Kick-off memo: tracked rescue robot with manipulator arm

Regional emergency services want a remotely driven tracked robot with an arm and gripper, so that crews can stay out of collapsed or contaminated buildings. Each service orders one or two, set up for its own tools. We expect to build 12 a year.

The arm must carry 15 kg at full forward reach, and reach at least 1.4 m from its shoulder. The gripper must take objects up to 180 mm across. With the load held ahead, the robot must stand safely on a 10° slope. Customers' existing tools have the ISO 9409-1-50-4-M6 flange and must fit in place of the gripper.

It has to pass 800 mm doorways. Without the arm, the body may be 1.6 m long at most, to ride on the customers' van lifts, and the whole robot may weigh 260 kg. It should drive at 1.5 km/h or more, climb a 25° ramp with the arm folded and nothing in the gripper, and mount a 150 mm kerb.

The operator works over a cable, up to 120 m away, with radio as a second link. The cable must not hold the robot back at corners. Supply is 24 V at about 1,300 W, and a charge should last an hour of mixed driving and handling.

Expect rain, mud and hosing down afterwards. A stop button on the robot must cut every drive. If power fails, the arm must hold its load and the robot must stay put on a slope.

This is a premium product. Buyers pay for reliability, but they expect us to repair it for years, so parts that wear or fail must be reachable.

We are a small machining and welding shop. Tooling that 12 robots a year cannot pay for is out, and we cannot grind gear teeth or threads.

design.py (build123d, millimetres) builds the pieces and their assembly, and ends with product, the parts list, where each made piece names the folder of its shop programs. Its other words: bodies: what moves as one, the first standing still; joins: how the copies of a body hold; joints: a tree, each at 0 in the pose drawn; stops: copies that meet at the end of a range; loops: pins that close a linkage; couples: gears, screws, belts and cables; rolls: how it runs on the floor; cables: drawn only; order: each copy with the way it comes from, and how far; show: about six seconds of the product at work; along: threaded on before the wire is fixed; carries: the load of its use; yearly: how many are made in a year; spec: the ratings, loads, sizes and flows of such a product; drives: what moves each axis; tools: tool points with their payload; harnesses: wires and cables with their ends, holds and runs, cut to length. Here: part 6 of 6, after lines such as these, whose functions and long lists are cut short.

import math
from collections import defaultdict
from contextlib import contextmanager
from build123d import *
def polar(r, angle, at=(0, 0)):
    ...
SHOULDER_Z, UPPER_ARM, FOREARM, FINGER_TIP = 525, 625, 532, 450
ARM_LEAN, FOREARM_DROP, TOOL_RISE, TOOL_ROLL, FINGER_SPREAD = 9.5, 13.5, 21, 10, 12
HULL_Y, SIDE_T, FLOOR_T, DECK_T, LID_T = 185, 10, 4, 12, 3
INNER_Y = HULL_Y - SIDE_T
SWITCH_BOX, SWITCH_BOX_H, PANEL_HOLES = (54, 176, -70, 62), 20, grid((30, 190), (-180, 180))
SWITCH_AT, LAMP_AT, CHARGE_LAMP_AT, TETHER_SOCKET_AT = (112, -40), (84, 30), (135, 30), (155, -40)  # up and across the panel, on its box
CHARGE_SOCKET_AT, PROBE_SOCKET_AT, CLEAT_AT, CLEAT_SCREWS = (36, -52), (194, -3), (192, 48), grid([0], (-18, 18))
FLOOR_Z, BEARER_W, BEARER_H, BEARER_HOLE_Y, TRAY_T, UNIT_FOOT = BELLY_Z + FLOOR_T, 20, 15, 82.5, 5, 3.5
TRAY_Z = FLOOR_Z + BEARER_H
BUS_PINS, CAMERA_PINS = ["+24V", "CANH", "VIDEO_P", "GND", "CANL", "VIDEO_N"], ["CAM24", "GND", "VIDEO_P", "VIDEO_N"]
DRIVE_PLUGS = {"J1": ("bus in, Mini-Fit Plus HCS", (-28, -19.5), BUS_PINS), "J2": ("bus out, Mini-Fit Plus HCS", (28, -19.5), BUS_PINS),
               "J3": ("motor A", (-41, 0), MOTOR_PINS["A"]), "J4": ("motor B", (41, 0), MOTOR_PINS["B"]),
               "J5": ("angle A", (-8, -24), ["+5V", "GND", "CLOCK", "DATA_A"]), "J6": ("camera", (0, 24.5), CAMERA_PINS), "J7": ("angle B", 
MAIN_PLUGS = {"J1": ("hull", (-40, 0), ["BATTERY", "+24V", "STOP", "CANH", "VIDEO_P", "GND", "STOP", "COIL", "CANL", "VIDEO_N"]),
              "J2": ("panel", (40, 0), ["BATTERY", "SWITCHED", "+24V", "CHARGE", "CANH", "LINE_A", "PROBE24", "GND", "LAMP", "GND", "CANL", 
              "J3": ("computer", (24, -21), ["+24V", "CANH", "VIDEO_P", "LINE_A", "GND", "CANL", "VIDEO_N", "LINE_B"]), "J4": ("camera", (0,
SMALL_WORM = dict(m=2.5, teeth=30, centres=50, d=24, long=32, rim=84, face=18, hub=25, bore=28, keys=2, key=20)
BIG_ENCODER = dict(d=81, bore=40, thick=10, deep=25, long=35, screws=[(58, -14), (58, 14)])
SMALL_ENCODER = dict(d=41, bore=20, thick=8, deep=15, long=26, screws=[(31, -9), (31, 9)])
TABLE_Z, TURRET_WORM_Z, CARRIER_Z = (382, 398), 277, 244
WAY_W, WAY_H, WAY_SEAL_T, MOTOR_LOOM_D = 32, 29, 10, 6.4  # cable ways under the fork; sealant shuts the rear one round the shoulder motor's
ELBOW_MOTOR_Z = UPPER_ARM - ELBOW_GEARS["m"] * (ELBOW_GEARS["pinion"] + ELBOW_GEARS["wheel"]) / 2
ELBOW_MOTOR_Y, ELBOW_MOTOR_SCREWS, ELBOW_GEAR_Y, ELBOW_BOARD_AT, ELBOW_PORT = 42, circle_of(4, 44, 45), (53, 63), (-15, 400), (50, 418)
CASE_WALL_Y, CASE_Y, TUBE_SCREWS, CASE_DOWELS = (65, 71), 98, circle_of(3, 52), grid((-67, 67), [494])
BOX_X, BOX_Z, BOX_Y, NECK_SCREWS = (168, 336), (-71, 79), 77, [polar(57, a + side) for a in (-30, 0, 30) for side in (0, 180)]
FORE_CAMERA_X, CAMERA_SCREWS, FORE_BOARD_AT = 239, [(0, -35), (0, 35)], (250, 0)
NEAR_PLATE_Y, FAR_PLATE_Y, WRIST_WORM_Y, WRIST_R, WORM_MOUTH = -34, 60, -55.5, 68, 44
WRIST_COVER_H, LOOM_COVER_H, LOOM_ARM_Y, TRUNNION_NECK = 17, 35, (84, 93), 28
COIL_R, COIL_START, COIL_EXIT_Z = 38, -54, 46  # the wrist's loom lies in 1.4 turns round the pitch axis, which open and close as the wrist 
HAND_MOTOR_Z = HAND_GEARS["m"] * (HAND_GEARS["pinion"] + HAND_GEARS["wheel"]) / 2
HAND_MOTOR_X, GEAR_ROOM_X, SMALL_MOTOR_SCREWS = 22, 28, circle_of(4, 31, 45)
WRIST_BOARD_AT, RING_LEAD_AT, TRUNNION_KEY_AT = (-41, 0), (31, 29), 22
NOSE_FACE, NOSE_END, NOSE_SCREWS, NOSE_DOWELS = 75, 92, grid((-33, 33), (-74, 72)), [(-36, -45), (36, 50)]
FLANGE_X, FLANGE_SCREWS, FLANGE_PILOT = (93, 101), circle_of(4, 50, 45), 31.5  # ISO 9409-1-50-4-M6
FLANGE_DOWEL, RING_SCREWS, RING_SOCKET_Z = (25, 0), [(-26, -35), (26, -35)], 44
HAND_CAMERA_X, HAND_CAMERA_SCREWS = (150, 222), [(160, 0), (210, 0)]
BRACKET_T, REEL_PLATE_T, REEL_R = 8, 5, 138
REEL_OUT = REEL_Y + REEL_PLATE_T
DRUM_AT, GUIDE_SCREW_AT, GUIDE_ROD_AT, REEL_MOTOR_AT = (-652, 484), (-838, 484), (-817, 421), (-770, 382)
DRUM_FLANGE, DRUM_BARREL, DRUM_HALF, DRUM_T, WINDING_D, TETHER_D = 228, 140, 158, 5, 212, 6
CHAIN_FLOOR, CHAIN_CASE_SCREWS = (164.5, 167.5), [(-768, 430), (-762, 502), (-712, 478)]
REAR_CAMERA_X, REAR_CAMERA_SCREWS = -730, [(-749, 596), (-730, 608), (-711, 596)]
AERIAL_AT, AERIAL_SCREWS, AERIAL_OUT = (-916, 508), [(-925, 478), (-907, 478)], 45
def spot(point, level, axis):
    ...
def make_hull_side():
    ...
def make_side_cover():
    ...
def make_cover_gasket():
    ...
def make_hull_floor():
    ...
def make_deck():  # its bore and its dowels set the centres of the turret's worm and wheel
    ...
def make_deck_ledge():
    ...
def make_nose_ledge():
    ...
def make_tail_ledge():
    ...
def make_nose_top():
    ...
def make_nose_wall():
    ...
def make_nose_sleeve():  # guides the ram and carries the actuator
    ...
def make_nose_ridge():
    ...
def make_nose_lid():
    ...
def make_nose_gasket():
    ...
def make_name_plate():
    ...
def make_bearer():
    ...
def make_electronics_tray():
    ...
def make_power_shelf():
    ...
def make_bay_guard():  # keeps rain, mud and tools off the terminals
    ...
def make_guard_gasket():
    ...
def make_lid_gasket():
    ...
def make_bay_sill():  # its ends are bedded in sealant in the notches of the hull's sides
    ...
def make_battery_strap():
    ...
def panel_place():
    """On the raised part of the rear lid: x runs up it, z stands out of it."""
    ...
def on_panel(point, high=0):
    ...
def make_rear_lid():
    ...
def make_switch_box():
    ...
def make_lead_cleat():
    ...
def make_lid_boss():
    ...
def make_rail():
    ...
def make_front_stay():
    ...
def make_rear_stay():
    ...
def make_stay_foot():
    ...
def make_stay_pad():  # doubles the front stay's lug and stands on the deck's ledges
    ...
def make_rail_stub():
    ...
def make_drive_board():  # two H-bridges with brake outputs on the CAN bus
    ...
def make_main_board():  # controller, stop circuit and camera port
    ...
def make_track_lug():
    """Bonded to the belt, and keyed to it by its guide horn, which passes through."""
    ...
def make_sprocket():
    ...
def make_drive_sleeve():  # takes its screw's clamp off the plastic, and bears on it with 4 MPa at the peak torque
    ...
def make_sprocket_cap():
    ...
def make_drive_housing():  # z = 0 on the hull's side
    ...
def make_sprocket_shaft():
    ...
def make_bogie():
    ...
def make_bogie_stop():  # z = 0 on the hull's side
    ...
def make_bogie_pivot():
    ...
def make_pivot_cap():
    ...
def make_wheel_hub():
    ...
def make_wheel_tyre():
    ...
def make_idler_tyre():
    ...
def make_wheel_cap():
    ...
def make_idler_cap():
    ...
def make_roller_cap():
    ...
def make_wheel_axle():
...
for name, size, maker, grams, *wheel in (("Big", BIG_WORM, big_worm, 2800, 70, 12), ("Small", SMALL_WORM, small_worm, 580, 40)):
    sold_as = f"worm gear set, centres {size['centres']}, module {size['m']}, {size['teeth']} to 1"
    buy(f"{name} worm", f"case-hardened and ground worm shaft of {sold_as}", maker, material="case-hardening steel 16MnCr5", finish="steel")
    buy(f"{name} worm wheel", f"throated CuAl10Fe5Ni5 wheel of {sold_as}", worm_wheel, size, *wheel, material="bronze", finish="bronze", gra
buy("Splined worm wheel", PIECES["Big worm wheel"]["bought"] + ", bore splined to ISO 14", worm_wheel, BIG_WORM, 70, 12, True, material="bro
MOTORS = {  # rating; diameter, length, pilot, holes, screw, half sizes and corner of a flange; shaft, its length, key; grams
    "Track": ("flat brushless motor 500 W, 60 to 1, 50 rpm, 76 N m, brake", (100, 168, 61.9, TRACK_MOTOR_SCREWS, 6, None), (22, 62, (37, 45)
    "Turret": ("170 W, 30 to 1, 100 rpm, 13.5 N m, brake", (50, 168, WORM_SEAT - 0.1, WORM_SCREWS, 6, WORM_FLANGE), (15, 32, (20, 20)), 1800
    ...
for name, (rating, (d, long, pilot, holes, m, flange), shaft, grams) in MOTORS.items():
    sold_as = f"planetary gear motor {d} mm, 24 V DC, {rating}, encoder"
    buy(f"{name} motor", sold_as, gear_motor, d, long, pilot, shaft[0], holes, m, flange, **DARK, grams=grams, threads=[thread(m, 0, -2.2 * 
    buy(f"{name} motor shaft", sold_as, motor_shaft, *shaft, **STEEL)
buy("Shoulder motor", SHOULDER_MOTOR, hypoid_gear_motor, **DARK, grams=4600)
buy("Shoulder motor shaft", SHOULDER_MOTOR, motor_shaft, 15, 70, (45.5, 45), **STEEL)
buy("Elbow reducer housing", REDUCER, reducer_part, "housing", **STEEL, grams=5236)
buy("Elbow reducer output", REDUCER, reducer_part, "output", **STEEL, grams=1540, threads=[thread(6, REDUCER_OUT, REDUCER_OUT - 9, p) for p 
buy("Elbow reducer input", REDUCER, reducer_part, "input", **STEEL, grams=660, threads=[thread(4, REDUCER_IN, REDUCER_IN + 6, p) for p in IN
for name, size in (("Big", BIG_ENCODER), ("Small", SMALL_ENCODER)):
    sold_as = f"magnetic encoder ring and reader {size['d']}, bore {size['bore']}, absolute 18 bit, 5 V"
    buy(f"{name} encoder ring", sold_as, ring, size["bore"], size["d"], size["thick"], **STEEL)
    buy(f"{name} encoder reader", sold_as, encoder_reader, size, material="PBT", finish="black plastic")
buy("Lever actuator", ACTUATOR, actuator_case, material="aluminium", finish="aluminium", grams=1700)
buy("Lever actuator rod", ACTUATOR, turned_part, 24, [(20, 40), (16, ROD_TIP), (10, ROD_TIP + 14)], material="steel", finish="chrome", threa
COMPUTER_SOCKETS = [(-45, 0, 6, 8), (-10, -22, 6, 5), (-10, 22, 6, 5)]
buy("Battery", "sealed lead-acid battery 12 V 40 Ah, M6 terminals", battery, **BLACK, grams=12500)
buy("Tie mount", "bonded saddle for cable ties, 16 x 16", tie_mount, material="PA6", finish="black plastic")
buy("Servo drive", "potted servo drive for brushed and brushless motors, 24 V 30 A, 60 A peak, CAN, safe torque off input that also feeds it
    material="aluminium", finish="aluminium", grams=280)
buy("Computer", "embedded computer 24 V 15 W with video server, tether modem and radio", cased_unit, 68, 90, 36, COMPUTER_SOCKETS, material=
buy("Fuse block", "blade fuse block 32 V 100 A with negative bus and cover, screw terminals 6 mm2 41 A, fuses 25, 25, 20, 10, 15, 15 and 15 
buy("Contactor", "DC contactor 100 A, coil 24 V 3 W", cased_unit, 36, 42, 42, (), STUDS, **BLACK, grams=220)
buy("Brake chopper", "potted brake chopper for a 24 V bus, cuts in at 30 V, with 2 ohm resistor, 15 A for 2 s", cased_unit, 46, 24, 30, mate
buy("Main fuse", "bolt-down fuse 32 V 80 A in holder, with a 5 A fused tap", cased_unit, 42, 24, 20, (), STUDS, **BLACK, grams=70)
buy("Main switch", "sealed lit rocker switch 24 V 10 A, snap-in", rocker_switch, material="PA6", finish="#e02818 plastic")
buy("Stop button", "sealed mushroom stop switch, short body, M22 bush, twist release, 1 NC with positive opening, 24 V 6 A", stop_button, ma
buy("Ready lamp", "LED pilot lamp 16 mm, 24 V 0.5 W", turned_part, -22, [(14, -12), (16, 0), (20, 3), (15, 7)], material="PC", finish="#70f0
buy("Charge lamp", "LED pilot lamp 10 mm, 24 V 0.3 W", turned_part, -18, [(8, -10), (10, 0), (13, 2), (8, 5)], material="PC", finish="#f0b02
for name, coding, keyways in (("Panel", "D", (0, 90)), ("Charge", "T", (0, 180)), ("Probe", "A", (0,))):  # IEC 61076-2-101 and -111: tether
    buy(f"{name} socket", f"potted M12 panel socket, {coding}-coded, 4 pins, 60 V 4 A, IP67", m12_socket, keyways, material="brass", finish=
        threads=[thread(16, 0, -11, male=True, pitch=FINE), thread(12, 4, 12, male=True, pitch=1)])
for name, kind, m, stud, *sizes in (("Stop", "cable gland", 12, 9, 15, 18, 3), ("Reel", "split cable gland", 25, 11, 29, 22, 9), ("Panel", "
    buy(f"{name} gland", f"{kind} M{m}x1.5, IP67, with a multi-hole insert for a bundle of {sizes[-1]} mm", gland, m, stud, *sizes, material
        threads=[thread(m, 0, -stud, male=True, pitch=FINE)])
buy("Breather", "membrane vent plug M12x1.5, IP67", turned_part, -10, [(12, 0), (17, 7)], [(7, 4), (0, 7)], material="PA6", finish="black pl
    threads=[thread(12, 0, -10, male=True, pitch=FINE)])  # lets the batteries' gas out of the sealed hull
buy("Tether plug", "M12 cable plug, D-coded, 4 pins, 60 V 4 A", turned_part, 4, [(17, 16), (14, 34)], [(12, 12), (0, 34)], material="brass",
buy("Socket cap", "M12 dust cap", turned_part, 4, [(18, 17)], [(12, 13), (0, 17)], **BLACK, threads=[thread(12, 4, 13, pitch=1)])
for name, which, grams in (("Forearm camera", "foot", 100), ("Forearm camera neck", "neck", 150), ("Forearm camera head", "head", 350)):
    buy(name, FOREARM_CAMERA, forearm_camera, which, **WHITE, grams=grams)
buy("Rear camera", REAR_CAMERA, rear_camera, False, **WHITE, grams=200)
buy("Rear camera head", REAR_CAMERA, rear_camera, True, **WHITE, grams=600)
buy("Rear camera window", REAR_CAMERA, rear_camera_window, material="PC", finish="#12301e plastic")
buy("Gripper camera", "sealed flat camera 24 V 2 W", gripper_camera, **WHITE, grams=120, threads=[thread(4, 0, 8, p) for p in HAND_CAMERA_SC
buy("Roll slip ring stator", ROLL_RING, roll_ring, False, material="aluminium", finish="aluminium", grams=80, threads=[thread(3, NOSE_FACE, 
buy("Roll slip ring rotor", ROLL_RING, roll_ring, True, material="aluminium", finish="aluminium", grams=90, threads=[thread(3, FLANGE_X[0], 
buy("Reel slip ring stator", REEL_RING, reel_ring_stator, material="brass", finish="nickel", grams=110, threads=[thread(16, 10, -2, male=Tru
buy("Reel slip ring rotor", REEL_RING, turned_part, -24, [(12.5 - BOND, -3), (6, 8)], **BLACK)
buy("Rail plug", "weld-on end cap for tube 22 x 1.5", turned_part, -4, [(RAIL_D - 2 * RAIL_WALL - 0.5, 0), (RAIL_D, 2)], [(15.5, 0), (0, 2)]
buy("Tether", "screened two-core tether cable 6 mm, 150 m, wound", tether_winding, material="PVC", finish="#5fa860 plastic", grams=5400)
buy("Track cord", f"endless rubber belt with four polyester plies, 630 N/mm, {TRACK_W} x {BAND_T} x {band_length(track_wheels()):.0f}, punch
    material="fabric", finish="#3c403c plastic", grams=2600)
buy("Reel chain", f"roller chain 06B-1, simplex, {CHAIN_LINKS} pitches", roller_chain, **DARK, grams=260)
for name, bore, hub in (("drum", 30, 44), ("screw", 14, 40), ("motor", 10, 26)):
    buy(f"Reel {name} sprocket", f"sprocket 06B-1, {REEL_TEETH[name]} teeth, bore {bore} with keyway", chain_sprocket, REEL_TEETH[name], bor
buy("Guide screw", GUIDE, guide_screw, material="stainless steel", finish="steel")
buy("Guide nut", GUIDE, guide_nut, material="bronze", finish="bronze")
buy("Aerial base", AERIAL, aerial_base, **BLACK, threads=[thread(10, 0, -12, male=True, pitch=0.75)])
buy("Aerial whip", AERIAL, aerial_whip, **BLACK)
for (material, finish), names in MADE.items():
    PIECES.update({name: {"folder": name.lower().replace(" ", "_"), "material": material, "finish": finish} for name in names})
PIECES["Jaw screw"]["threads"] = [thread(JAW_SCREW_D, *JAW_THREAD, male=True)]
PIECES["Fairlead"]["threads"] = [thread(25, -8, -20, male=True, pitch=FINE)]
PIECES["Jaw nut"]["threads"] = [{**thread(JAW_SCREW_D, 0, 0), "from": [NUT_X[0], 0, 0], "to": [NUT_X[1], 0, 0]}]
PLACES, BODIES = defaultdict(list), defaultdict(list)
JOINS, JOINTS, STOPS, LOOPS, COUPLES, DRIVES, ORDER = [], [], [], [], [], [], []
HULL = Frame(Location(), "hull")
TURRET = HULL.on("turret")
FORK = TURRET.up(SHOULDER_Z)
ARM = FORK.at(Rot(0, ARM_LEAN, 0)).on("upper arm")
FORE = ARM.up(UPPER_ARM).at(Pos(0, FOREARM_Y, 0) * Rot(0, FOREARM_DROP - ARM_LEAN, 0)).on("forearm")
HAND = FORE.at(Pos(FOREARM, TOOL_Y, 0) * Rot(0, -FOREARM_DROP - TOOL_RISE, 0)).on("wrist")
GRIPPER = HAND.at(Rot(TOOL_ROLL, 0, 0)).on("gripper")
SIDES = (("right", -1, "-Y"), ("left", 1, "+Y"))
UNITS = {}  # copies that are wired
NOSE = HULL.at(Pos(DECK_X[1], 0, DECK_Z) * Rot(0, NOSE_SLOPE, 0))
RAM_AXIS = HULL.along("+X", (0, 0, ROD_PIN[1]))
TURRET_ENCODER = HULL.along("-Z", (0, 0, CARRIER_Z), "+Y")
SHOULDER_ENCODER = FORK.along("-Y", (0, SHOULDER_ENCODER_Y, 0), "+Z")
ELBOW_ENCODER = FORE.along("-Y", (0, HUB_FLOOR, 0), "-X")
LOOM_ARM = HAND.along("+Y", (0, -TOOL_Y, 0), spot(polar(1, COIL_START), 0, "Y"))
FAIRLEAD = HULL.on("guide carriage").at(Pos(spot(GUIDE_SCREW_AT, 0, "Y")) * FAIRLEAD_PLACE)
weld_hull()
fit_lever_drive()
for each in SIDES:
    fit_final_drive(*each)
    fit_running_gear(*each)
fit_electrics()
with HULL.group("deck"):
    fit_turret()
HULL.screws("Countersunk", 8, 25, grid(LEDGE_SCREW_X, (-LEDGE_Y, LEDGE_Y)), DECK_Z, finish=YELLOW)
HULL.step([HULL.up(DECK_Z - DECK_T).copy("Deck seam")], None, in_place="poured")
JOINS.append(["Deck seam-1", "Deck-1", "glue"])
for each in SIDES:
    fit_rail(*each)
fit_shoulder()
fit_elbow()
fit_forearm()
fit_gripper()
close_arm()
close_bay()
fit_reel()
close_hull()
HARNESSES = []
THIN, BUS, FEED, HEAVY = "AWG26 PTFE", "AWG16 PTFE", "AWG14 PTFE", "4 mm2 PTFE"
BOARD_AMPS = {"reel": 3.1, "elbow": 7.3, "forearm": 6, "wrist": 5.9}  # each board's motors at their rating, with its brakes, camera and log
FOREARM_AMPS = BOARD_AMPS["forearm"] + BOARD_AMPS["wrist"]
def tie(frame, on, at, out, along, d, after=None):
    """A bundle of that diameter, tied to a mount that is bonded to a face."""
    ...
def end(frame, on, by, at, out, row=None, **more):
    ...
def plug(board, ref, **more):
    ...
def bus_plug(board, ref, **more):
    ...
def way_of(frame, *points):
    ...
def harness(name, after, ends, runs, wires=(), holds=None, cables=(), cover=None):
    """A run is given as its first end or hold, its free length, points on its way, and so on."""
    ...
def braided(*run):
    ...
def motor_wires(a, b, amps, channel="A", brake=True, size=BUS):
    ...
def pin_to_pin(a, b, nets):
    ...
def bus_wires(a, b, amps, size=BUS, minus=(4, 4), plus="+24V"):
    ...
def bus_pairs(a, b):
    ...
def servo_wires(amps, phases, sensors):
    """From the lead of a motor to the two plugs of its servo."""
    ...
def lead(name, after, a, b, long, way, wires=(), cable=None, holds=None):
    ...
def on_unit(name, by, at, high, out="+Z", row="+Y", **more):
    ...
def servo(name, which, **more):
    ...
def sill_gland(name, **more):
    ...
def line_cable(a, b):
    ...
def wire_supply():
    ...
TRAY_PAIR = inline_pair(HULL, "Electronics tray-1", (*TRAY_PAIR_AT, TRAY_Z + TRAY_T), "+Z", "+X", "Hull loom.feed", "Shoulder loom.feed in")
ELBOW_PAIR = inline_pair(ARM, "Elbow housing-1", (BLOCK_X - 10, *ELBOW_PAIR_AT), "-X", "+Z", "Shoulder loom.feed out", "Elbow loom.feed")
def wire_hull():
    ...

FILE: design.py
def wire_arm():
    tray, table = TRAY_Z + TRAY_T, TABLE_Z[1]
    # Through the turret the wires lie loose, without a braid, and come up from a slack loop on the tray.
    harness("Shoulder motor loom", "Shoulder motor-1",
            {**{which: servo("shoulder", which, fitted_in_place=True) for which in ("motor", "sensors")}, "lead": end(FORK, "shoulder motor", "lead", (-143, -80, -71), "-Z")},
            [braided("motor", 200, [-133, 50, 184], [-108, 90, 170], [-100, 135, 122], "tray"), braided("sensors", 180, [-133, 80, 180], [-112, 110, 160], [-100, 138, 120], "tray"),
             ["tray", 640, [5, 125, 116], [18, 70, 118], [2, 18, 145], [-5, 5, 230], [-5, 5, 375], [-27, 2, 411], "table"], braided("table", 165, [-95, 0, 406], [-125, -8, 410], [-143, -55, 418], "lead")],
            servo_wires(16, ("M1", "M2"), "AB"),
            {"tray": tie(HULL, "Electronics tray-1", (-65, 145, tray), "+Z", "+X", MOTOR_LOOM_D), "table": tie(TURRET, "Turret table-1", (-68, 0, table), "+Z", "+X", MOTOR_LOOM_D)})
    harness("Shoulder loom", "Sensor box-1",
            {"hull": bus_plug("reel", "J2"), "bus": bus_plug("elbow", "J1", after="Motor cap-1"), "angle": plug("elbow", "J5", after="Motor cap-1"),
             "feed in": TRAY_PAIR[1], "feed out": {**ELBOW_PAIR[0], "after": "Motor cap-1"},
             "reader": end(SHOULDER_ENCODER, "shoulder encoder", "lead", (53, 0, BIG_ENCODER["thick"]), "+Z")},
            [braided("hull", 235, [-155, -35, 165], [-120, 10, 150], [-98, 60, 118], [-90, 98, 114], "tray"),
             ["tray", 630, [-15, 92, 114], [0, 50, 118], [4, 4, 145], [4, -4, 230], [4, -4, 375], [1, -24, 411], [0, -50, 410], [0, -74, 422], [0, -84, 452], "cheek"],
             braided("cheek", 345, *way_of(FORK, (0, -149, -52), (0, -149, -18), (0, -120, 0), (0, -35, 0)), *way_of(ARM, (0, -3, 25), (10, 0, 70)), "root", 220, "fan",
                     120, *way_of(ARM, (-8, -25, 372), (-35, -15, 381)), "bus"), braided("fan", 95, *way_of(ARM, (-12, -5, 374)), "angle"),
             braided("reader", 220, *way_of(FORK, (12, -124, 50), (50, -122, 10), (42, -104, -45), (14, -103, -62)), "cheek"),
             braided("feed in", 160, [-115, 16, 118], [-94, 50, 116], [-86, 92, 116], "tray"), braided("fan", 105, *way_of(ARM, (8, -20, 362), (35, -28, 371)), "feed out")],
            bus_wires("hull", "bus", 8) + bus_wires("feed in", "feed out", FOREARM_AMPS, FEED, (2, 2)) + pin_to_pin("reader", "angle", DRIVE_PLUGS["J5"][2]),
            {"tray": tie(HULL, "Electronics tray-1", (-62, 105, tray), "+Z", "+X", 7),
             "cheek": tie(FORK, "Sensor box-1", (0, -126, -82), "+Z", "+Y", 7.5), "root": tie(ARM, "Arm root-1", (37, 0, 118), "-X", "+Z", 7.5),
             "fan": {"at": ARM.point(0, -14, 325), "along": ARM.way("+Z")}}, bus_pairs("hull", "bus"))
    lead("Elbow motor lead", "Motor cap-1", end(ARM, "elbow motor", "lead", (0, -14, ELBOW_MOTOR_Z - 26), "-Z"), plug("elbow", "J3", fitted_in_place=True), 140,
         way_of(ARM, (0, -14, 440), (-28, -22, 410)), motor_wires("a", "b", 7))
    harness("Elbow loom", "Forearm camera-1",
            {"elbow": bus_plug("elbow", "J2"), "feed": ELBOW_PAIR[1], "bus": bus_plug("forearm", "J1", fitted_in_place=True), "angle": plug("forearm", "J5"),
             "reader": end(ELBOW_ENCODER, "elbow encoder", "lead", (27, 0, SMALL_ENCODER["thick"]), "+Z")},
            [["feed", 65, *way_of(ARM, (58, -18, 426), (53, 2, 422)), "port"],
             ["elbow", 95, *way_of(ARM, (22, -12, 388), (44, -4, 410)), "port", 185, *way_of(ARM, (50, 60, 418), (46, 84, 440)), "case", 505, *way_of(ARM, (0, 88, 595), (0, 72, UPPER_ARM), (0, -60, UPPER_ARM)),
              *way_of(FORE, (18, -4, 0), (100, 0, -5), (170, 0, -25)), "box", 115, *way_of(FORE, (250, 5, -42), (232, 22, -22)), "bus"],
             ["reader", 310, *way_of(FORE, (-15, -12, -24), (60, -8, -16), (170, -8, -28)), "box"], ["box", 120, *way_of(FORE, (245, 15, -48), (243, 45, -26)), "angle"]],
            bus_wires("feed", "bus", FOREARM_AMPS, minus=(2, 4)) + pin_to_pin("reader", "angle", DRIVE_PLUGS["J5"][2]),
            {"port": {"at": ARM.point(ELBOW_PORT[0], 22, ELBOW_PORT[1]), "along": ARM.way("+Y")},
             "case": tie(ARM, "Gear case-1", (0, CASE_WALL_Y[1], 530), "+Y", "+Z", 5.6), "box": tie(FORE, "Forearm box-1", (218, 0, BOX_Z[0] + 9), "+Z", "+X", 6)}, bus_pairs("elbow", "bus"), "braid")
    lead("Wrist motor lead", "@forearm board", end(FORE, "wrist motor", "lead", (BOX_X[1] - MOTORS["Wrist"][1][1] + 12, WRIST_WORM_Y + 18, SMALL_WORM["centres"]), "+Y"), plug("forearm", "J3"), 110,
         way_of(FORE, (200, -10, 36), (206, 18, 5)), motor_wires("a", "b", 5.5))
    lead("Forearm camera lead", "@forearm board", end(FORE, "Forearm camera-1", "lead", (FORE_CAMERA_X, 0, BOX_Z[1]), "-Z"), plug("forearm", "J6"), 120,
         way_of(FORE, (242, 10, 42), (250, 40, 26)), pin_to_pin("a", "b", CAMERA_PINS))
    lead("Wrist angle lead", UNITS["wrist encoder"], end(FORE, "wrist encoder", "lead", (FOREARM - SMALL_ENCODER["long"] / 2, -84, -27), "-X"), plug("forearm", "J7"), 380,
         way_of(FORE, (503, -86, -20), (490, -81, -3), (470, -71, 0), (330, -70, 0), (300, -55, -8), (262, 20, -22)), pin_to_pin("a", "b", DRIVE_PLUGS["J7"][2]))
    for name, side, channel, power, sensor, long in (("Roll", 1, "A", "J3", "J5", (100, 115)), ("Jaw", -1, "B", "J4", "J7", (120, 125))):
        tail, z = HAND_MOTOR_X - MOTORS[name][1][1], side * HAND_MOTOR_Z
        ends = [end(HAND, f"{name.lower()} motor", "lead", (tail + x, 18.5, z), "+Y") for x in (7, 19)]
        x = [WRIST_BOARD_AT[0] + DRIVE_PLUGS[ref][1][0] for ref in (power, sensor)]
        lead(f"{name} motor lead", "Wrist pod-1", ends[side < 0], plug("wrist", power), long[0], way_of(HAND, ((tail + x[0]) / 2 + 12, 31, 0.8 * z), (x[0], 10, side * 14)),
             motor_wires("a", "b", 2 if side > 0 else 3.5, channel, brake=side > 0, size="AWG20 PTFE"))
        lead(f"{name} sensor lead", "Wrist pod-1", ends[side > 0], plug("wrist", sensor), long[1], way_of(HAND, (-70, 28, side * 32), (x[1], 0, 22)), pin_to_pin("a", "b", DRIVE_PLUGS[sensor][2]))
    lead("Slip ring lead", "Wrist pod-1", end(HAND, "Roll slip ring stator-1", "lead", (NOSE_FACE, *RING_LEAD_AT), "-X"), plug("wrist", "J6", fitted_in_place=True), 175,
         way_of(HAND, (20, *RING_LEAD_AT), (-25, 12, 22), (-41, 0, -14)), pin_to_pin("a", "b", CAMERA_PINS))
    start, tied = COIL_START + FOREARM_DROP + TOOL_RISE, LOOM_ARM_Y[1] + 2.8
    coil = [spot(polar(COIL_R + 4, start + angle, WRIST), max(tied + 2 - angle / 24, BOX_Y + LID_T + 3), "Y") for angle in range(60, 421, 40)]
    harness("Wrist loom", "@wrist bridge", {"forearm": bus_plug("forearm", "J2", after="@forearm board"), "wrist": bus_plug("wrist", "J1")},
            [braided("wrist", 200, *way_of(HAND, (-62, 18, 14), (-30, 18, 2), (-6, 30, 0), (0, 58, 0)), *way_of(LOOM_ARM, (-2, 3, tied - 1), (10, 20, tied + 3), (32, 14, tied + 1)), "arm"),
             ["arm", 420, *way_of(FORE, *coil, (FOREARM - 5, BOX_Y - 1, COIL_EXIT_Z), (FOREARM - 40, BOX_Y - 5, COIL_EXIT_Z)), "plate"],
             braided("plate", 235, *way_of(FORE, (400, 71, 22), (362, 70, 2), (330, 70, 0), (306, 50, 0), (290, 25, -12)), "forearm")], bus_wires("forearm", "wrist", BOARD_AMPS["wrist"]),
            {"plate": {**tie(FORE, "Cable plate-1", (450, BOX_Y - 13, COIL_EXIT_Z), "+Y", "+X", 5.6), "after": "@forearm board"},
             "arm": {"tie": "Loom arm-1", "at": LOOM_ARM.point(COIL_R, -11, tied), "along": LOOM_ARM.way("+Y"), "after": "@forearm board"}}, bus_pairs("forearm", "wrist"))
    lead("Gripper camera lead", "@palm top", end(GRIPPER, "Roll slip ring rotor-1", "lead", (FLANGE_X[1] - 4, 0, RING_SOCKET_Z - 0.5), "+X"),
         end(GRIPPER, "Gripper camera-1", "JST GH 4", (HAND_CAMERA_X[0], 0, RING_SOCKET_Z - 0.5), "-X", "+Y"), 51, [], pin_to_pin("a", "b", CAMERA_PINS))


def wire_reel():
    fitted, (x, z), y = "Panel nut M10-2", AERIAL_AT, REEL_OUT + AERIAL_OUT
    harness("Reel loom", fitted,
            {"motor": end(HULL, "reel motor", "lead", (REEL_MOTOR_AT[0], CHAIN_FLOOR[0] - MOTORS["Reel"][1][1], REEL_MOTOR_AT[1]), "-Y"), "reel": plug("reel", "J3"),
             "camera": end(HULL, "Rear camera-1", "lead", (REAR_CAMERA_X, -REEL_OUT - 22, DRUM_AT[1] + REEL_R + 18), "-Z"), "main": plug("main", "J4"),
             **{f"{name} aerial": end(HULL, f"Aerial base-{k}", "lead", (x, side * y, z - 12), "-Z") for k, (name, side, _) in enumerate(SIDES, 1)},
             **{f"{name} radio": on_unit("Computer", "SMA", COMPUTER_SOCKETS[k], 40, keyed="either aerial serves either socket") for k, (name, _, _) in enumerate(SIDES, 1)}},
            [["camera", 245, [-722, -215, 520], "plate", 340, [-630, -206, 345], [-575, -165, 338], [-510, -142, 372], [-468, -136, 381], "gland"],
             braided("motor", 205, [-755, -25, 368], [-700, -85, 348], "stern", 260, [-575, -112, 338], [-510, -126, 372], [-468, -133, 381], "gland", 140, [-438, -141, 286], [-410, -160, 277], "rear", 62, "front"),
             ["right aerial", 585, [-935, -240, 340], [-880, -222, 245], [-790, -180, 262], [-715, -120, 335], "stern"],
             ["left aerial", 660, [-925, 238, 350], [-870, 190, 285], [-780, 20, 310], [-715, -85, 340], "stern"],
             braided("front", 250, [-255, -130, 255], [-235, -45, 195], "reel"), ["front", 265, [-230, -160, 250], [-192, -95, 195], "main"],
             ["front", 310, [-160, -158, 262], [-85, -144, 215], "right radio"], ["front", 320, [-160, -140, 262], [-85, -102, 215], "left radio"]],
            motor_wires("motor", "reel", 3, brake=False, size="AWG20 PTFE"),
            {"gland": sill_gland("Reel gland"), "stern": {"at": [-655, -102, 340], "along": [1, -0.1, -0.15]}, "plate": tie(HULL, "Right reel plate-1", (-685, -REEL_OUT, 408), "-Y", (0.6, 0, -0.8), 4.6, fitted),
             **{name: tie(HULL, "Hull side-1", (at, -INNER_Y, 276), "+Y", "+X", 9, fitted) for name, at in (("rear", -370), ("front", -310))}},
            [{"kind": "4x0.14 screened cable", "d": 4.6, "from": "camera", "to": "main", "cores": [[net, str(pin), str(pin), colour, 0.3] for pin, (net, colour) in
                                                                                                   enumerate(zip(CAMERA_PINS, ("red", "black", "white", "blue")), 1)]},
             *({"kind": "coax", "d": 3, "from": f"{name} aerial", "to": f"{name} radio"} for name, _, _ in SIDES)])
    lead("Trailing earth lead", fitted, end(HULL, "earth screw", "ring M4", spot(AERIAL_SCREWS[1], -REEL_OUT - 2, "Y"), "-Z", "-Y"), {"by": "open", "at": [x + 40, 10 - y, 50], "out": [-0.3, 0, 1]}, 432,
         [[x + 12, 22 - y, 230]], [["CHASSIS", "a.1", "b.1", "4 mm2 flex black", 0.1]])
    drum = UNITS["drum"]
    lead("Tether tail", "@left reel plate", end(drum, "Tether-1", "lead", (DRUM_BARREL / 2, 0, 0), "-X"), end(drum, "Reel slip ring rotor-1", "solder", (0, 0, 24 - REEL_OUT), "+Z", "+X", pitch=4), 270,
         way_of(drum, (22, 0, -25), (0, 0, -110)), cable=line_cable("1", "2"))
    panel, high = HULL.at(panel_place()), SWITCH_BOX_H
    parts = {"switch": ("Main switch-1", SWITCH_AT, 18 - high), "lamp": ("Ready lamp-1", LAMP_AT, 22 - high), "amber": ("Charge lamp-1", CHARGE_LAMP_AT, 18 - high),
             "tether": ("Panel socket-1", TETHER_SOCKET_AT, 16 - high), "charge": ("Charge socket-1", CHARGE_SOCKET_AT, 16), "probe": ("Probe socket-1", PROBE_SOCKET_AT, 16)}
    pins = "switch.1 switch.2 lamp.1 charge.1 probe.4 tether.1 probe.1 probe.3 lamp.2 charge.3 probe.2 tether.3".split()
    harness("Panel loom", "Socket cap-2",
            {"main": plug("main", "J2", after="@rear lid"), **{name: end(panel, on, "solder", (u, -v, -deep), "-Z", "+Y", pitch=3) for name, (on, (u, v), deep) in parts.items()}},
            [["main", 500, [-160, -85, 230], [-230, -10, 282], [-330, 0, 272], [-425, 0, 282], "gland", 36, "fan"],
             *(["fan", long, panel.point(max(u - 50, 92), -0.5 * v, -36), panel.point(max(u - 16, 56), -0.9 * v, -32), name] for long, (name, (_, (u, v), deep)) in zip((105, 95, 120, 145, 145, 160), parts.items()))],
            [[net, f"main.{pin}", to, f"AWG22 PTFE {colour}", 3 if to[0] in "sc" else 0.5]
             for pin, (net, to, colour) in enumerate(zip(MAIN_PLUGS["J2"][2], pins, "red orange red violet yellow white red black grey black green brown".split()), 1)]
            + [[net, a, b, f"AWG22 PTFE {colour}", 0.1] for net, a, b, colour in (  # the switch's own lamp, and the charge lamp
                ("GND", "charge.3", "switch.3", "black"), ("GND", "switch.3", "amber.2", "black"), ("CHARGE", "charge.1", "amber.1", "violet"))],
            {"gland": sill_gland("Panel gland", after="@rear lid"), "fan": {"at": panel.point(62, 0, -32), "along": panel.way((1, 0, -0.3))}}, cover="braid")  # the soldered ends are potted
    socket = HULL.at(on_panel(TETHER_SOCKET_AT, high))
    lead("Tether lead", "@rear lid", end(HULL, "Reel slip ring stator-1", "lead", (DRUM_AT[0] + 48, -REEL_OUT - 27, DRUM_AT[1]), "+X"),
         end(socket, "Panel socket-1", "M12 4", (0, 0, 34), "+Z", drawn="Tether plug-1"), 385, [[-520, -222, 470], [-432, -175, 465], [-392, -92, 508]], cable=line_cable("1", "3"))


wire_supply()
wire_hull()
wire_arm()
wire_reel()
PAID_OUT = {"d": TETHER_D, "finish": PIECES["Tether"]["finish"], "through": [  # the tether's way from the winding to the floor
    ["hull", [DRUM_AT[0] - 23, 0, DRUM_AT[1] + 107], [-1, 0, -0.2]], ["guide carriage", FAIRLEAD.point(0, 0, -15), [-1, 0, -0.25]], ["guide carriage", FAIRLEAD.point(0, 0, 12), [-1, 0, -0.9]],
    ["hull", [-1020, 0, 260], [-0.15, 0, -1]], ["hull", [-1200, 0, 3], [-1, 0, 0]]]}
CAP = HULL.at(on_panel(CHARGE_SOCKET_AT))
LANYARD = {"d": 2, "finish": "black rubber", "through": [["hull", CAP.point(*at), CAP.way(way)] for at, way in (((0, 0, 17), (1, 0, 1)), ((42, 0, SWITCH_BOX_H), (1, 0, -1)))]}  # of the charge socket's cap


def copies(name, piece=None):
    if piece is None:
        maker, sizes = SOLD_AS[name]
        piece = maker(*sizes)
    return [place * piece for place in PLACES[name]]


if __name__ == "__main__":
    assembly = Compound(children=[
        *copies("Hull floor", make_hull_floor()),  # Hull floor
        *copies("Hull side", make_hull_side()),  # Hull side
        *copies("Bearer", make_bearer()),  # Bearer
        *copies("Nose wall", make_nose_wall()),  # Nose wall
        *copies("Nose sleeve", make_nose_sleeve()),  # Nose sleeve
        *copies("Nose ledge", make_nose_ledge()),  # Nose ledge
        *copies("Deck ledge", make_deck_ledge()),  # Deck ledge
        *copies("Stay pad", make_stay_pad()),  # Stay pad
        *copies("Nose top", make_nose_top()),  # Nose top

        *copies("Nose ridge", make_nose_ridge()),  # Nose ridge
        *copies("Tail ledge", make_tail_ledge()),  # Tail ledge
        *copies("Lever ram", make_lever_ram()),  # Lever ram
        *copies("Lever link", make_lever_link()),  # Lever link
        *copies("Lever crank", make_lever_crank()),  # Lever crank
        *copies("Cross shaft", make_cross_shaft()),  # Cross shaft
        *copies("Cross shaft bush", make_cross_shaft_bush()),  # Cross shaft bush
        *copies("Drive housing", make_drive_housing()),  # Drive housing
        *copies("Sprocket shaft", make_sprocket_shaft()),  # Sprocket shaft
        *copies("Drive sleeve", make_drive_sleeve()),  # Drive sleeve
        *copies("Sprocket", make_sprocket()),  # Sprocket
        *copies("Sprocket cap", make_sprocket_cap()),  # Sprocket cap
        *copies("Cover gasket", make_cover_gasket()),  # Cover gasket
        *copies("Side cover", make_side_cover()),  # Side cover
        *copies("Bogie stop", make_bogie_stop()),  # Bogie stop
        *copies("Bogie pivot", make_bogie_pivot()),  # Bogie pivot
        *copies("Bogie", make_bogie()),  # Bogie
        *copies("Wheel axle", make_wheel_axle()),  # Wheel axle
        *copies("Bearing spacer", make_bearing_spacer()),  # Bearing spacer
        *copies("Wheel hub", make_wheel_hub()),  # Wheel hub
        *copies("Wheel tyre", make_wheel_tyre()),  # Wheel tyre
        *copies("Wheel cap", make_wheel_cap()),  # Wheel cap
        *copies("Pivot cap", make_pivot_cap()),  # Pivot cap
        *copies("Track lever", make_track_lever()),  # Track lever
        *copies("Lever sleeve", make_lever_sleeve()),  # Lever sleeve
        *copies("Lever tie", make_lever_tie()),  # Lever tie
        *copies("Idler hub", make_idler_hub()),  # Idler hub
        *copies("Idler axle", make_idler_axle()),  # Idler axle
        *copies("Idler tyre", make_idler_tyre()),  # Idler tyre
        *copies("Idler cap", make_idler_cap()),  # Idler cap
        *copies("Top roller", make_top_roller()),  # Top roller
        *copies("Roller cap", make_roller_cap()),  # Roller cap
        *copies("Track lug", make_track_lug()),  # Track lug
        *copies("End washer", make_end_washer()),  # End washer
        *copies("Electronics tray", make_electronics_tray()),  # Electronics tray
        *copies("Main board", make_main_board()),  # Main board
        *copies("Drive board", make_drive_board()),  # Drive board
        *copies("Power shelf", make_power_shelf()),  # Power shelf
        *copies("Battery strap", make_battery_strap()),  # Battery strap
        *copies("Deck", make_deck()),  # Deck
        *copies("Worm carrier", make_worm_carrier()),  # Worm carrier
        *copies("Drip plate", make_drip_plate()),  # Drip plate
        *copies("Turret base", make_turret_base()),  # Turret base
        *copies("Turret shaft", make_turret_shaft()),  # Turret shaft
        *copies("Turret table", make_turret_table()),  # Turret table
        *copies("Worm cap", make_worm_cap()),  # Worm cap
        *copies("Worm shim", make_worm_shim()),  # Worm shim
        *copies("Rail", make_rail()),  # Rail
        *copies("Front stay", make_front_stay()),  # Front stay
        *copies("Rear stay", make_rear_stay()),  # Rear stay
        *copies("Stay foot", make_stay_foot()),  # Stay foot
        *copies("Rail stub", make_rail_stub()),  # Rail stub
        *copies("Shoulder fork", make_shoulder_fork()),  # Shoulder fork
        *copies("Arm root", make_arm_root()),  # Arm root
        *copies("Root plate", make_root_plate()),  # Root plate
        *copies("Shoulder shaft", make_shoulder_shaft()),  # Shoulder shaft
        *copies("Seal sleeve", make_seal_sleeve()),  # Seal sleeve
        *copies("Sensor box", make_sensor_box()),  # Sensor box
        *copies("Barrel foot", make_barrel_foot()),  # Barrel foot
        *copies("Barrel", make_barrel()),  # Barrel
        *copies("Barrel cone", make_barrel_cone()),  # Barrel cone
        *copies("Elbow housing", make_elbow_housing()),  # Elbow housing
        *copies("Spline washer", make_spline_washer()),  # Spline washer
        *copies("Hood bulkhead", make_hood_bulkhead()),  # Hood bulkhead
        *copies("Hood post", make_hood_post()),  # Hood post
        *copies("Thrust cap", make_thrust_cap()),  # Thrust cap
        *copies("Gear lid", make_gear_lid()),  # Gear lid
        *copies("Elbow ring", make_elbow_ring()),  # Elbow ring
        *copies("Elbow gear", make_elbow_gear()),  # Elbow gear
        *copies("Elbow pinion", make_elbow_pinion()),  # Elbow pinion
        *copies("Motor cap", make_motor_cap()),  # Motor cap
        *copies("Elbow horn", make_elbow_horn()),  # Elbow horn
        *copies("Gear case", make_gear_case()),  # Gear case
        *copies("Cable tube", make_cable_tube()),  # Cable tube
        *copies("Forearm hub", make_forearm_hub()),  # Forearm hub
        *copies("Forearm neck", make_forearm_neck()),  # Forearm neck
        *copies("Forearm box", make_forearm_box()),  # Forearm box
        *copies("Worm plate", make_worm_plate()),  # Worm plate
        *copies("Wrist housing", make_wrist_housing()),  # Wrist housing
        *copies("Drive trunnion", make_drive_trunnion()),  # Drive trunnion
        *copies("Worm coupling", make_worm_coupling()),  # Worm coupling
        *copies("Jaw screw", make_jaw_screw()),  # Jaw screw
        *copies("Jaw gear", make_jaw_gear()),  # Jaw gear
        *copies("Bearing retainer", make_bearing_retainer()),  # Bearing retainer
        *copies("Hand pinion", make_hand_pinion()),  # Hand pinion
        *copies("Roll pinion", make_roll_pinion()),  # Roll pinion
        *copies("Wrist nose", make_wrist_nose()),  # Wrist nose
        *copies("Roll shaft", make_roll_shaft()),  # Roll shaft
        *copies("Roll gear", make_roll_gear()),  # Roll gear
        *copies("Wrist top cover", make_wrist_top_cover()),  # Wrist top cover
        *copies("Wrist pod", make_wrist_pod()),  # Wrist pod
        *copies("Wrist bridge", make_wrist_bridge()),  # Wrist bridge
        *copies("Cable trunnion", make_cable_trunnion()),  # Cable trunnion
        *copies("Wrist lid", make_wrist_lid()),  # Wrist lid
        *copies("Cable plate", make_cable_plate()),  # Cable plate
        *copies("Preload cap", make_preload_cap()),  # Preload cap
        *copies("Loom arm", make_loom_arm()),  # Loom arm
        *copies("Gripper base", make_gripper_base()),  # Gripper base
        *copies("Jaw nut", make_jaw_nut()),  # Jaw nut
        *copies("Palm plate", make_palm_plate()),  # Palm plate
        *copies("Outer link", make_outer_link()),  # Outer link
        *copies("Jaw", make_jaw()),  # Jaw
        *copies("Inner link", make_inner_link()),  # Inner link
        *copies("Jaw pad", make_jaw_pad()),  # Jaw pad
        *copies("Jaw facing", make_jaw_facing()),  # Jaw facing
        *copies("Forearm board lid", make_forearm_board_lid()),  # Forearm board lid
        *copies("Side plate lid", make_side_plate_lid()),  # Side plate lid
        *copies("Wrist cover", make_wrist_cover()),  # Wrist cover
        *copies("Wrist disc", make_wrist_disc()),  # Wrist disc
        *copies("Cable plate lid", make_cable_plate_lid()),  # Cable plate lid
        *copies("Loom cover", make_loom_cover()),  # Loom cover
        *copies("Forearm lid", make_forearm_lid()),  # Forearm lid
        *copies("Hub cover", make_hub_cover()),  # Hub cover
        *copies("Gear case lid", make_gear_case_lid()),  # Gear case lid
        *copies("Block lid", make_block_lid()),  # Block lid
        *copies("Sensor lid", make_sensor_lid()),  # Sensor lid
        *copies("Cable cap", make_cable_cap()),  # Cable cap
        *copies("Hood back", make_hood_back()),  # Hood back
        *copies("Hood side", make_hood_side()),  # Hood side
        *copies("Hood floor", make_hood_floor()),  # Hood floor
        *copies("Bay sill", make_bay_sill()),  # Bay sill
        *copies("Guard gasket", make_guard_gasket()),  # Guard gasket
        *copies("Bay guard", make_bay_guard()),  # Bay guard
        *copies("Reel bracket", make_reel_bracket()),  # Reel bracket
        *copies("Right reel plate", make_right_reel_plate()),  # Right reel plate
        *copies("Reel boss", make_reel_boss()),  # Reel boss
        *copies("Reel guard", make_reel_guard()),  # Reel guard
        *copies("Reel hub", make_reel_hub()),  # Reel hub
        *copies("Drum barrel", make_drum_barrel()),  # Drum barrel
        *copies("Drum flange", make_drum_flange()),  # Drum flange
        *copies("Drum stub", make_drum_stub()),  # Drum stub
        *copies("Guide carriage", make_guide_carriage()),  # Guide carriage
        *copies("Fairlead", make_fairlead()),  # Fairlead
        *copies("Guide rod", make_guide_rod()),  # Guide rod
        *copies("Chain case", make_chain_case()),  # Chain case
        *copies("Reel tie", make_reel_tie()),  # Reel tie
        *copies("Left reel plate", make_left_reel_plate()),  # Left reel plate
        *copies("Aerial bracket", make_aerial_bracket()),  # Aerial bracket
        *copies("Lid gasket", make_lid_gasket()),  # Lid gasket
        *copies("Rear lid", make_rear_lid()),  # Rear lid
        *copies("Switch box", make_switch_box()),  # Switch box
        *copies("Lid boss", make_lid_boss()),  # Lid boss
        *copies("Lead cleat", make_lead_cleat()),  # Lead cleat
        *copies("Nose gasket", make_nose_gasket()),  # Nose gasket
        *copies("Nose lid", make_nose_lid()),  # Nose lid
        *copies("Name plate", make_name_plate()),  # Name plate
        *copies("Aerial base"),  # Aerial base
        *copies("Aerial whip"),  # Aerial whip
        *copies("Battery"),  # Battery
        *copies("Battery packer"),  # Battery packer
        *copies("Battery pad"),  # Battery pad
        *copies("Battery rod"),  # Battery rod
        *copies("Bearing 3200 inner"),  # Bearing 3200 inner
        *copies("Bearing 3200 outer"),  # Bearing 3200 outer
        *copies("Bearing 32005 inner"),  # Bearing 32005 inner
        *copies("Bearing 32005 outer"),  # Bearing 32005 outer
        *copies("Bearing 32007 inner"),  # Bearing 32007 inner
        *copies("Bearing 32007 outer"),  # Bearing 32007 outer
        *copies("Bearing 32010 inner"),  # Bearing 32010 inner
        *copies("Bearing 32010 outer"),  # Bearing 32010 outer
        *copies("Bearing 61905 2RS inner"),  # Bearing 61905 2RS inner
        *copies("Bearing 61905 2RS outer"),  # Bearing 61905 2RS outer
        *copies("Bearing 61908 2RS inner"),  # Bearing 61908 2RS inner
        *copies("Bearing 61908 2RS outer"),  # Bearing 61908 2RS outer
        *copies("Bearing 6204 inner"),  # Bearing 6204 inner
        *copies("Bearing 6204 outer"),  # Bearing 6204 outer
        *copies("Bearing 71906 2RS inner"),  # Bearing 71906 2RS inner
        *copies("Bearing 71906 2RS outer"),  # Bearing 71906 2RS outer
        *copies("Bearing 7200 inner"),  # Bearing 7200 inner
        *copies("Bearing 7200 outer"),  # Bearing 7200 outer
        *copies("Big encoder reader"),  # Big encoder reader
        *copies("Big encoder ring"),  # Big encoder ring
        *copies("Big worm"),  # Big worm
        *copies("Big worm wheel"),  # Big worm wheel
        *copies("Bogie buffer"),  # Bogie buffer
        *copies("Bogie bush"),  # Bogie bush
        *copies("Brake chopper"),  # Brake chopper
        *copies("Breather"),  # Breather
        *copies("Button screw M10x20"),  # Button screw M10x20
        *copies("Button screw M10x25"),  # Button screw M10x25
        *copies("Button screw M12x25"),  # Button screw M12x25
        *copies("Button screw M12x40"),  # Button screw M12x40
        *copies("Button screw M3x12"),  # Button screw M3x12
        *copies("Button screw M3x16"),  # Button screw M3x16
        *copies("Button screw M3x6"),  # Button screw M3x6
        *copies("Button screw M3x8"),  # Button screw M3x8
        *copies("Button screw M4x10"),  # Button screw M4x10
        *copies("Button screw M4x12"),  # Button screw M4x12
        *copies("Button screw M4x16"),  # Button screw M4x16
        *copies("Button screw M4x6"),  # Button screw M4x6
        *copies("Button screw M4x8"),  # Button screw M4x8
        *copies("Button screw M5x10"),  # Button screw M5x10
        *copies("Button screw M5x12"),  # Button screw M5x12
        *copies("Button screw M5x16"),  # Button screw M5x16
        *copies("Button screw M5x20"),  # Button screw M5x20
        *copies("Button screw M5x8"),  # Button screw M5x8
        *copies("Button screw M6x16"),  # Button screw M6x16
        *copies("Button screw M6x35"),  # Button screw M6x35
        *copies("Button screw M8x16"),  # Button screw M8x16
        *copies("Button screw M8x20"),  # Button screw M8x20
        *copies("Cable way seal"),  # Cable way seal
        *copies("Cap screw M10x50"),  # Cap screw M10x50
        *copies("Cap screw M3x10"),  # Cap screw M3x10
        *copies("Cap screw M3x12"),  # Cap screw M3x12
        *copies("Cap screw M4x22"),  # Cap screw M4x22
        *copies("Cap screw M4x25"),  # Cap screw M4x25
        *copies("Cap screw M4x40"),  # Cap screw M4x40
        *copies("Cap screw M4x60"),  # Cap screw M4x60
        *copies("Cap screw M5x12"),  # Cap screw M5x12
        *copies("Cap screw M5x25"),  # Cap screw M5x25
        *copies("Cap screw M5x30"),  # Cap screw M5x30
        *copies("Cap screw M5x60"),  # Cap screw M5x60
        *copies("Cap screw M6x12"),  # Cap screw M6x12
        *copies("Cap screw M6x16"),  # Cap screw M6x16
        *copies("Cap screw M6x20"),  # Cap screw M6x20
        *copies("Cap screw M6x25"),  # Cap screw M6x25
        *copies("Cap screw M6x30"),  # Cap screw M6x30
        *copies("Cap screw M6x65"),  # Cap screw M6x65
        *copies("Cap screw M6x80"),  # Cap screw M6x80
        *copies("Cap screw M8x16"),  # Cap screw M8x16
        *copies("Cap screw M8x20"),  # Cap screw M8x20
        *copies("Cap screw M8x25"),  # Cap screw M8x25
        *copies("Cap screw M8x40"),  # Cap screw M8x40
        *copies("Charge lamp"),  # Charge lamp
        *copies("Charge socket"),  # Charge socket
        *copies("Computer"),  # Computer
        *copies("Contactor"),  # Contactor
        *copies("Countersunk screw M3x25"),  # Countersunk screw M3x25
        *copies("Countersunk screw M3x8"),  # Countersunk screw M3x8
        *copies("Countersunk screw M4x10"),  # Countersunk screw M4x10
        *copies("Countersunk screw M4x12"),  # Countersunk screw M4x12
        *copies("Countersunk screw M4x16"),  # Countersunk screw M4x16
        *copies("Countersunk screw M4x20"),  # Countersunk screw M4x20
        *copies("Countersunk screw M5x10"),  # Countersunk screw M5x10
        *copies("Countersunk screw M5x12"),  # Countersunk screw M5x12
        *copies("Countersunk screw M6x25"),  # Countersunk screw M6x25
        *copies("Countersunk screw M6x30"),  # Countersunk screw M6x30
        *copies("Countersunk screw M8x25"),  # Countersunk screw M8x25
        *copies("Deck seam"),  # Deck seam
        *copies("Dowel 16x140"),  # Dowel 16x140
        *copies("Dowel 5x16"),  # Dowel 5x16
        *copies("Dowel 6x16"),  # Dowel 6x16
        *copies("Dowel 8x20"),  # Dowel 8x20
        *copies("Dowel 8x24"),  # Dowel 8x24
        *copies("Dowel 8x30"),  # Dowel 8x30
        *copies("Elbow motor"),  # Elbow motor
        *copies("Elbow motor shaft"),  # Elbow motor shaft
        *copies("Elbow reducer housing"),  # Elbow reducer housing
        *copies("Elbow reducer input"),  # Elbow reducer input
        *copies("Elbow reducer output"),  # Elbow reducer output
        *copies("Forearm camera"),  # Forearm camera
        *copies("Forearm camera head"),  # Forearm camera head
        *copies("Forearm camera neck"),  # Forearm camera neck
        *copies("Fuse block"),  # Fuse block
        *copies("Gripper camera"),  # Gripper camera
        *copies("Grommet"),  # Grommet
        *copies("Guide bush"),  # Guide bush
        *copies("Guide nut"),  # Guide nut
        *copies("Guide screw"),  # Guide screw
        *copies("Guide shim"),  # Guide shim
        *copies("Hub plug"),  # Hub plug
        *copies("Jaw motor"),  # Jaw motor
        *copies("Jaw motor shaft"),  # Jaw motor shaft
        *copies("Key 14x9x32"),  # Key 14x9x32
        *copies("Key 14x9x80"),  # Key 14x9x80
        *copies("Key 3x3x10"),  # Key 3x3x10
        *copies("Key 8x7x14"),  # Key 8x7x14
        *copies("Key 8x7x20"),  # Key 8x7x20
        *copies("Key 8x7x40"),  # Key 8x7x40
        *copies("Key 8x7x56"),  # Key 8x7x56
        *copies("Lever actuator"),  # Lever actuator
        *copies("Lever actuator rod"),  # Lever actuator rod
        *copies("Lever shim"),  # Lever shim
        *copies("Lock nut M25"),  # Lock nut M25
        *copies("Lock nut M35"),  # Lock nut M35
        *copies("Lock nut M40"),  # Lock nut M40
        *copies("Lock nut M50"),  # Lock nut M50
        *copies("Main fuse"),  # Main fuse
        *copies("Main switch"),  # Main switch
        *copies("Panel gland"),  # Panel gland
        *copies("Panel nut M10"),  # Panel nut M10
        *copies("Panel nut M12"),  # Panel nut M12
        *copies("Panel nut M16"),  # Panel nut M16
        *copies("Panel nut M22"),  # Panel nut M22
        *copies("Panel nut M25"),  # Panel nut M25
        *copies("Panel socket"),  # Panel socket
        *copies("Pinion bush"),  # Pinion bush
        *copies("Probe socket"),  # Probe socket
        *copies("Pull dowel"),  # Pull dowel
        *copies("Rail plug"),  # Rail plug
        *copies("Ram bush"),  # Ram bush
        *copies("Ram wiper"),  # Ram wiper
        *copies("Ready lamp"),  # Ready lamp
        *copies("Rear camera"),  # Rear camera
        *copies("Rear camera head"),  # Rear camera head
        *copies("Rear camera window"),  # Rear camera window
        *copies("Reel chain"),  # Reel chain
        *copies("Reel drum sprocket"),  # Reel drum sprocket
        *copies("Reel gland"),  # Reel gland
        *copies("Reel motor"),  # Reel motor
        *copies("Reel motor shaft"),  # Reel motor shaft
        *copies("Reel motor sprocket"),  # Reel motor sprocket
        *copies("Reel screw sprocket"),  # Reel screw sprocket
        *copies("Reel slip ring rotor"),  # Reel slip ring rotor
        *copies("Reel slip ring stator"),  # Reel slip ring stator
        *copies("Roll motor"),  # Roll motor
        *copies("Roll motor shaft"),  # Roll motor shaft
        *copies("Roll slip ring rotor"),  # Roll slip ring rotor
        *copies("Roll slip ring stator"),  # Roll slip ring stator
        *copies("Servo drive"),  # Servo drive
        *copies("Screw bush"),  # Screw bush
        *copies("Set screw M10"),  # Set screw M10
        *copies("Set screw M4"),  # Set screw M4
        *copies("Set screw M6"),  # Set screw M6
        *copies("Shaft seal 14"),  # Shaft seal 14
        *copies("Shaft seal 45"),  # Shaft seal 45
        *copies("Shaft seal 60"),  # Shaft seal 60
        *copies("Shoulder motor"),  # Shoulder motor
        *copies("Shoulder motor shaft"),  # Shoulder motor shaft
        *copies("Shoulder screw 12x40"),  # Shoulder screw 12x40
        *copies("Shoulder screw 8x60"),  # Shoulder screw 8x60
        *copies("Small encoder reader"),  # Small encoder reader
        *copies("Small encoder ring"),  # Small encoder ring
        *copies("Small worm"),  # Small worm
        *copies("Small worm wheel"),  # Small worm wheel
        *copies("Socket cap"),  # Socket cap
        *copies("Splined worm wheel"),  # Splined worm wheel
        *copies("Standoff M3"),  # Standoff M3
        *copies("Stop button"),  # Stop button
        *copies("Stop gland"),  # Stop gland
        *copies("Stop nut M10"),  # Stop nut M10
        *copies("Stop nut M4"),  # Stop nut M4
        *copies("Stop nut M6"),  # Stop nut M6
        *copies("Terminal cap"),  # Terminal cap
        *copies("Tether"),  # Tether
        *copies("Tether plug"),  # Tether plug
        *copies("Thin nut M10"),  # Thin nut M10
        *copies("Thin nut M12"),  # Thin nut M12
        *copies("Thin nut M16"),  # Thin nut M16
        *copies("Tie mount"),  # Tie mount
        *copies("Track cord"),  # Track cord
        *copies("Track motor"),  # Track motor
        *copies("Track motor shaft"),  # Track motor shaft
        *copies("Tube bush"),  # Tube bush
        *copies("Turret O ring"),  # Turret O ring
        *copies("Turret bearing inner"),  # Turret bearing inner
        *copies("Turret bearing outer"),  # Turret bearing outer
        *copies("Turret motor"),  # Turret motor
        *copies("Turret motor shaft"),  # Turret motor shaft
        *copies("Washer M12"),  # Washer M12
        *copies("Worm plug"),  # Worm plug
        *copies("Wrist motor"),  # Wrist motor
        *copies("Wrist motor shaft"),  # Wrist motor shaft
        *copies("Wrist shim"),  # Wrist shim
    ])

JAWS = next(joint["range"] for joint in JOINTS if joint["name"] == "jaws")

product = {
    "name": "Tracked rescue robot with manipulator arm",
    "yearly": 12,
    "pieces": {name: PIECES[name] for name in PLACES},
    "bodies": BODIES, "joins": JOINS, "joints": JOINTS, "stops": STOPS, "loops": LOOPS, "couples": COUPLES, "drives": DRIVES,
    "tools": [{"on": "Gripper base-1", "at": GRIPPER.point(FINGER_TIP - 50, 0, 0), "payload_kg": 15}],
    "carries": [{"on": ["Jaw facing-1", "Jaw facing-2"], "newtons": 150}],
    "harnesses": HARNESSES, "cables": [PAID_OUT, LANYARD],
    "rolls": {"along": [1, 0, 0], "wheels": [["right rear trailing wheel", "Wheel tyre-1"]], "driven_by": "right rear trailing wheel"},
    "order": ORDER,
    "show": [{"move": {"right track": 180, "left track": 180, "reel": -165, "forearm camera pan": -40, "rear camera pan": -60}, "seconds": 1.3},
             {"move": {"shoulder": 55, "elbow": -20, "wrist pitch": 32, "gripper roll": -TOOL_ROLL, "jaws": JAWS[1], "forearm camera pan": 0, "forearm camera tilt": 15}, "seconds": 1.4},
             {"move": {"jaws": JAWS[0] + 4}, "seconds": 0.6},
             {"move": {"shoulder": 10, "elbow": -40, "wrist pitch": 55, "turret": 70, "gripper roll": 80}, "seconds": 1.4},
             {"move": {"shoulder": 0, "elbow": 0, "wrist pitch": 0, "turret": 0, "gripper roll": 0, "jaws": 0, "forearm camera tilt": 0, "rear camera pan": 0}, "seconds": 1.3}],
    "spec": {"grams": 200000,
             "volts": 24, "watts": 1300, "mates": [["Roll shaft-1", "PCD 50"]]},
}
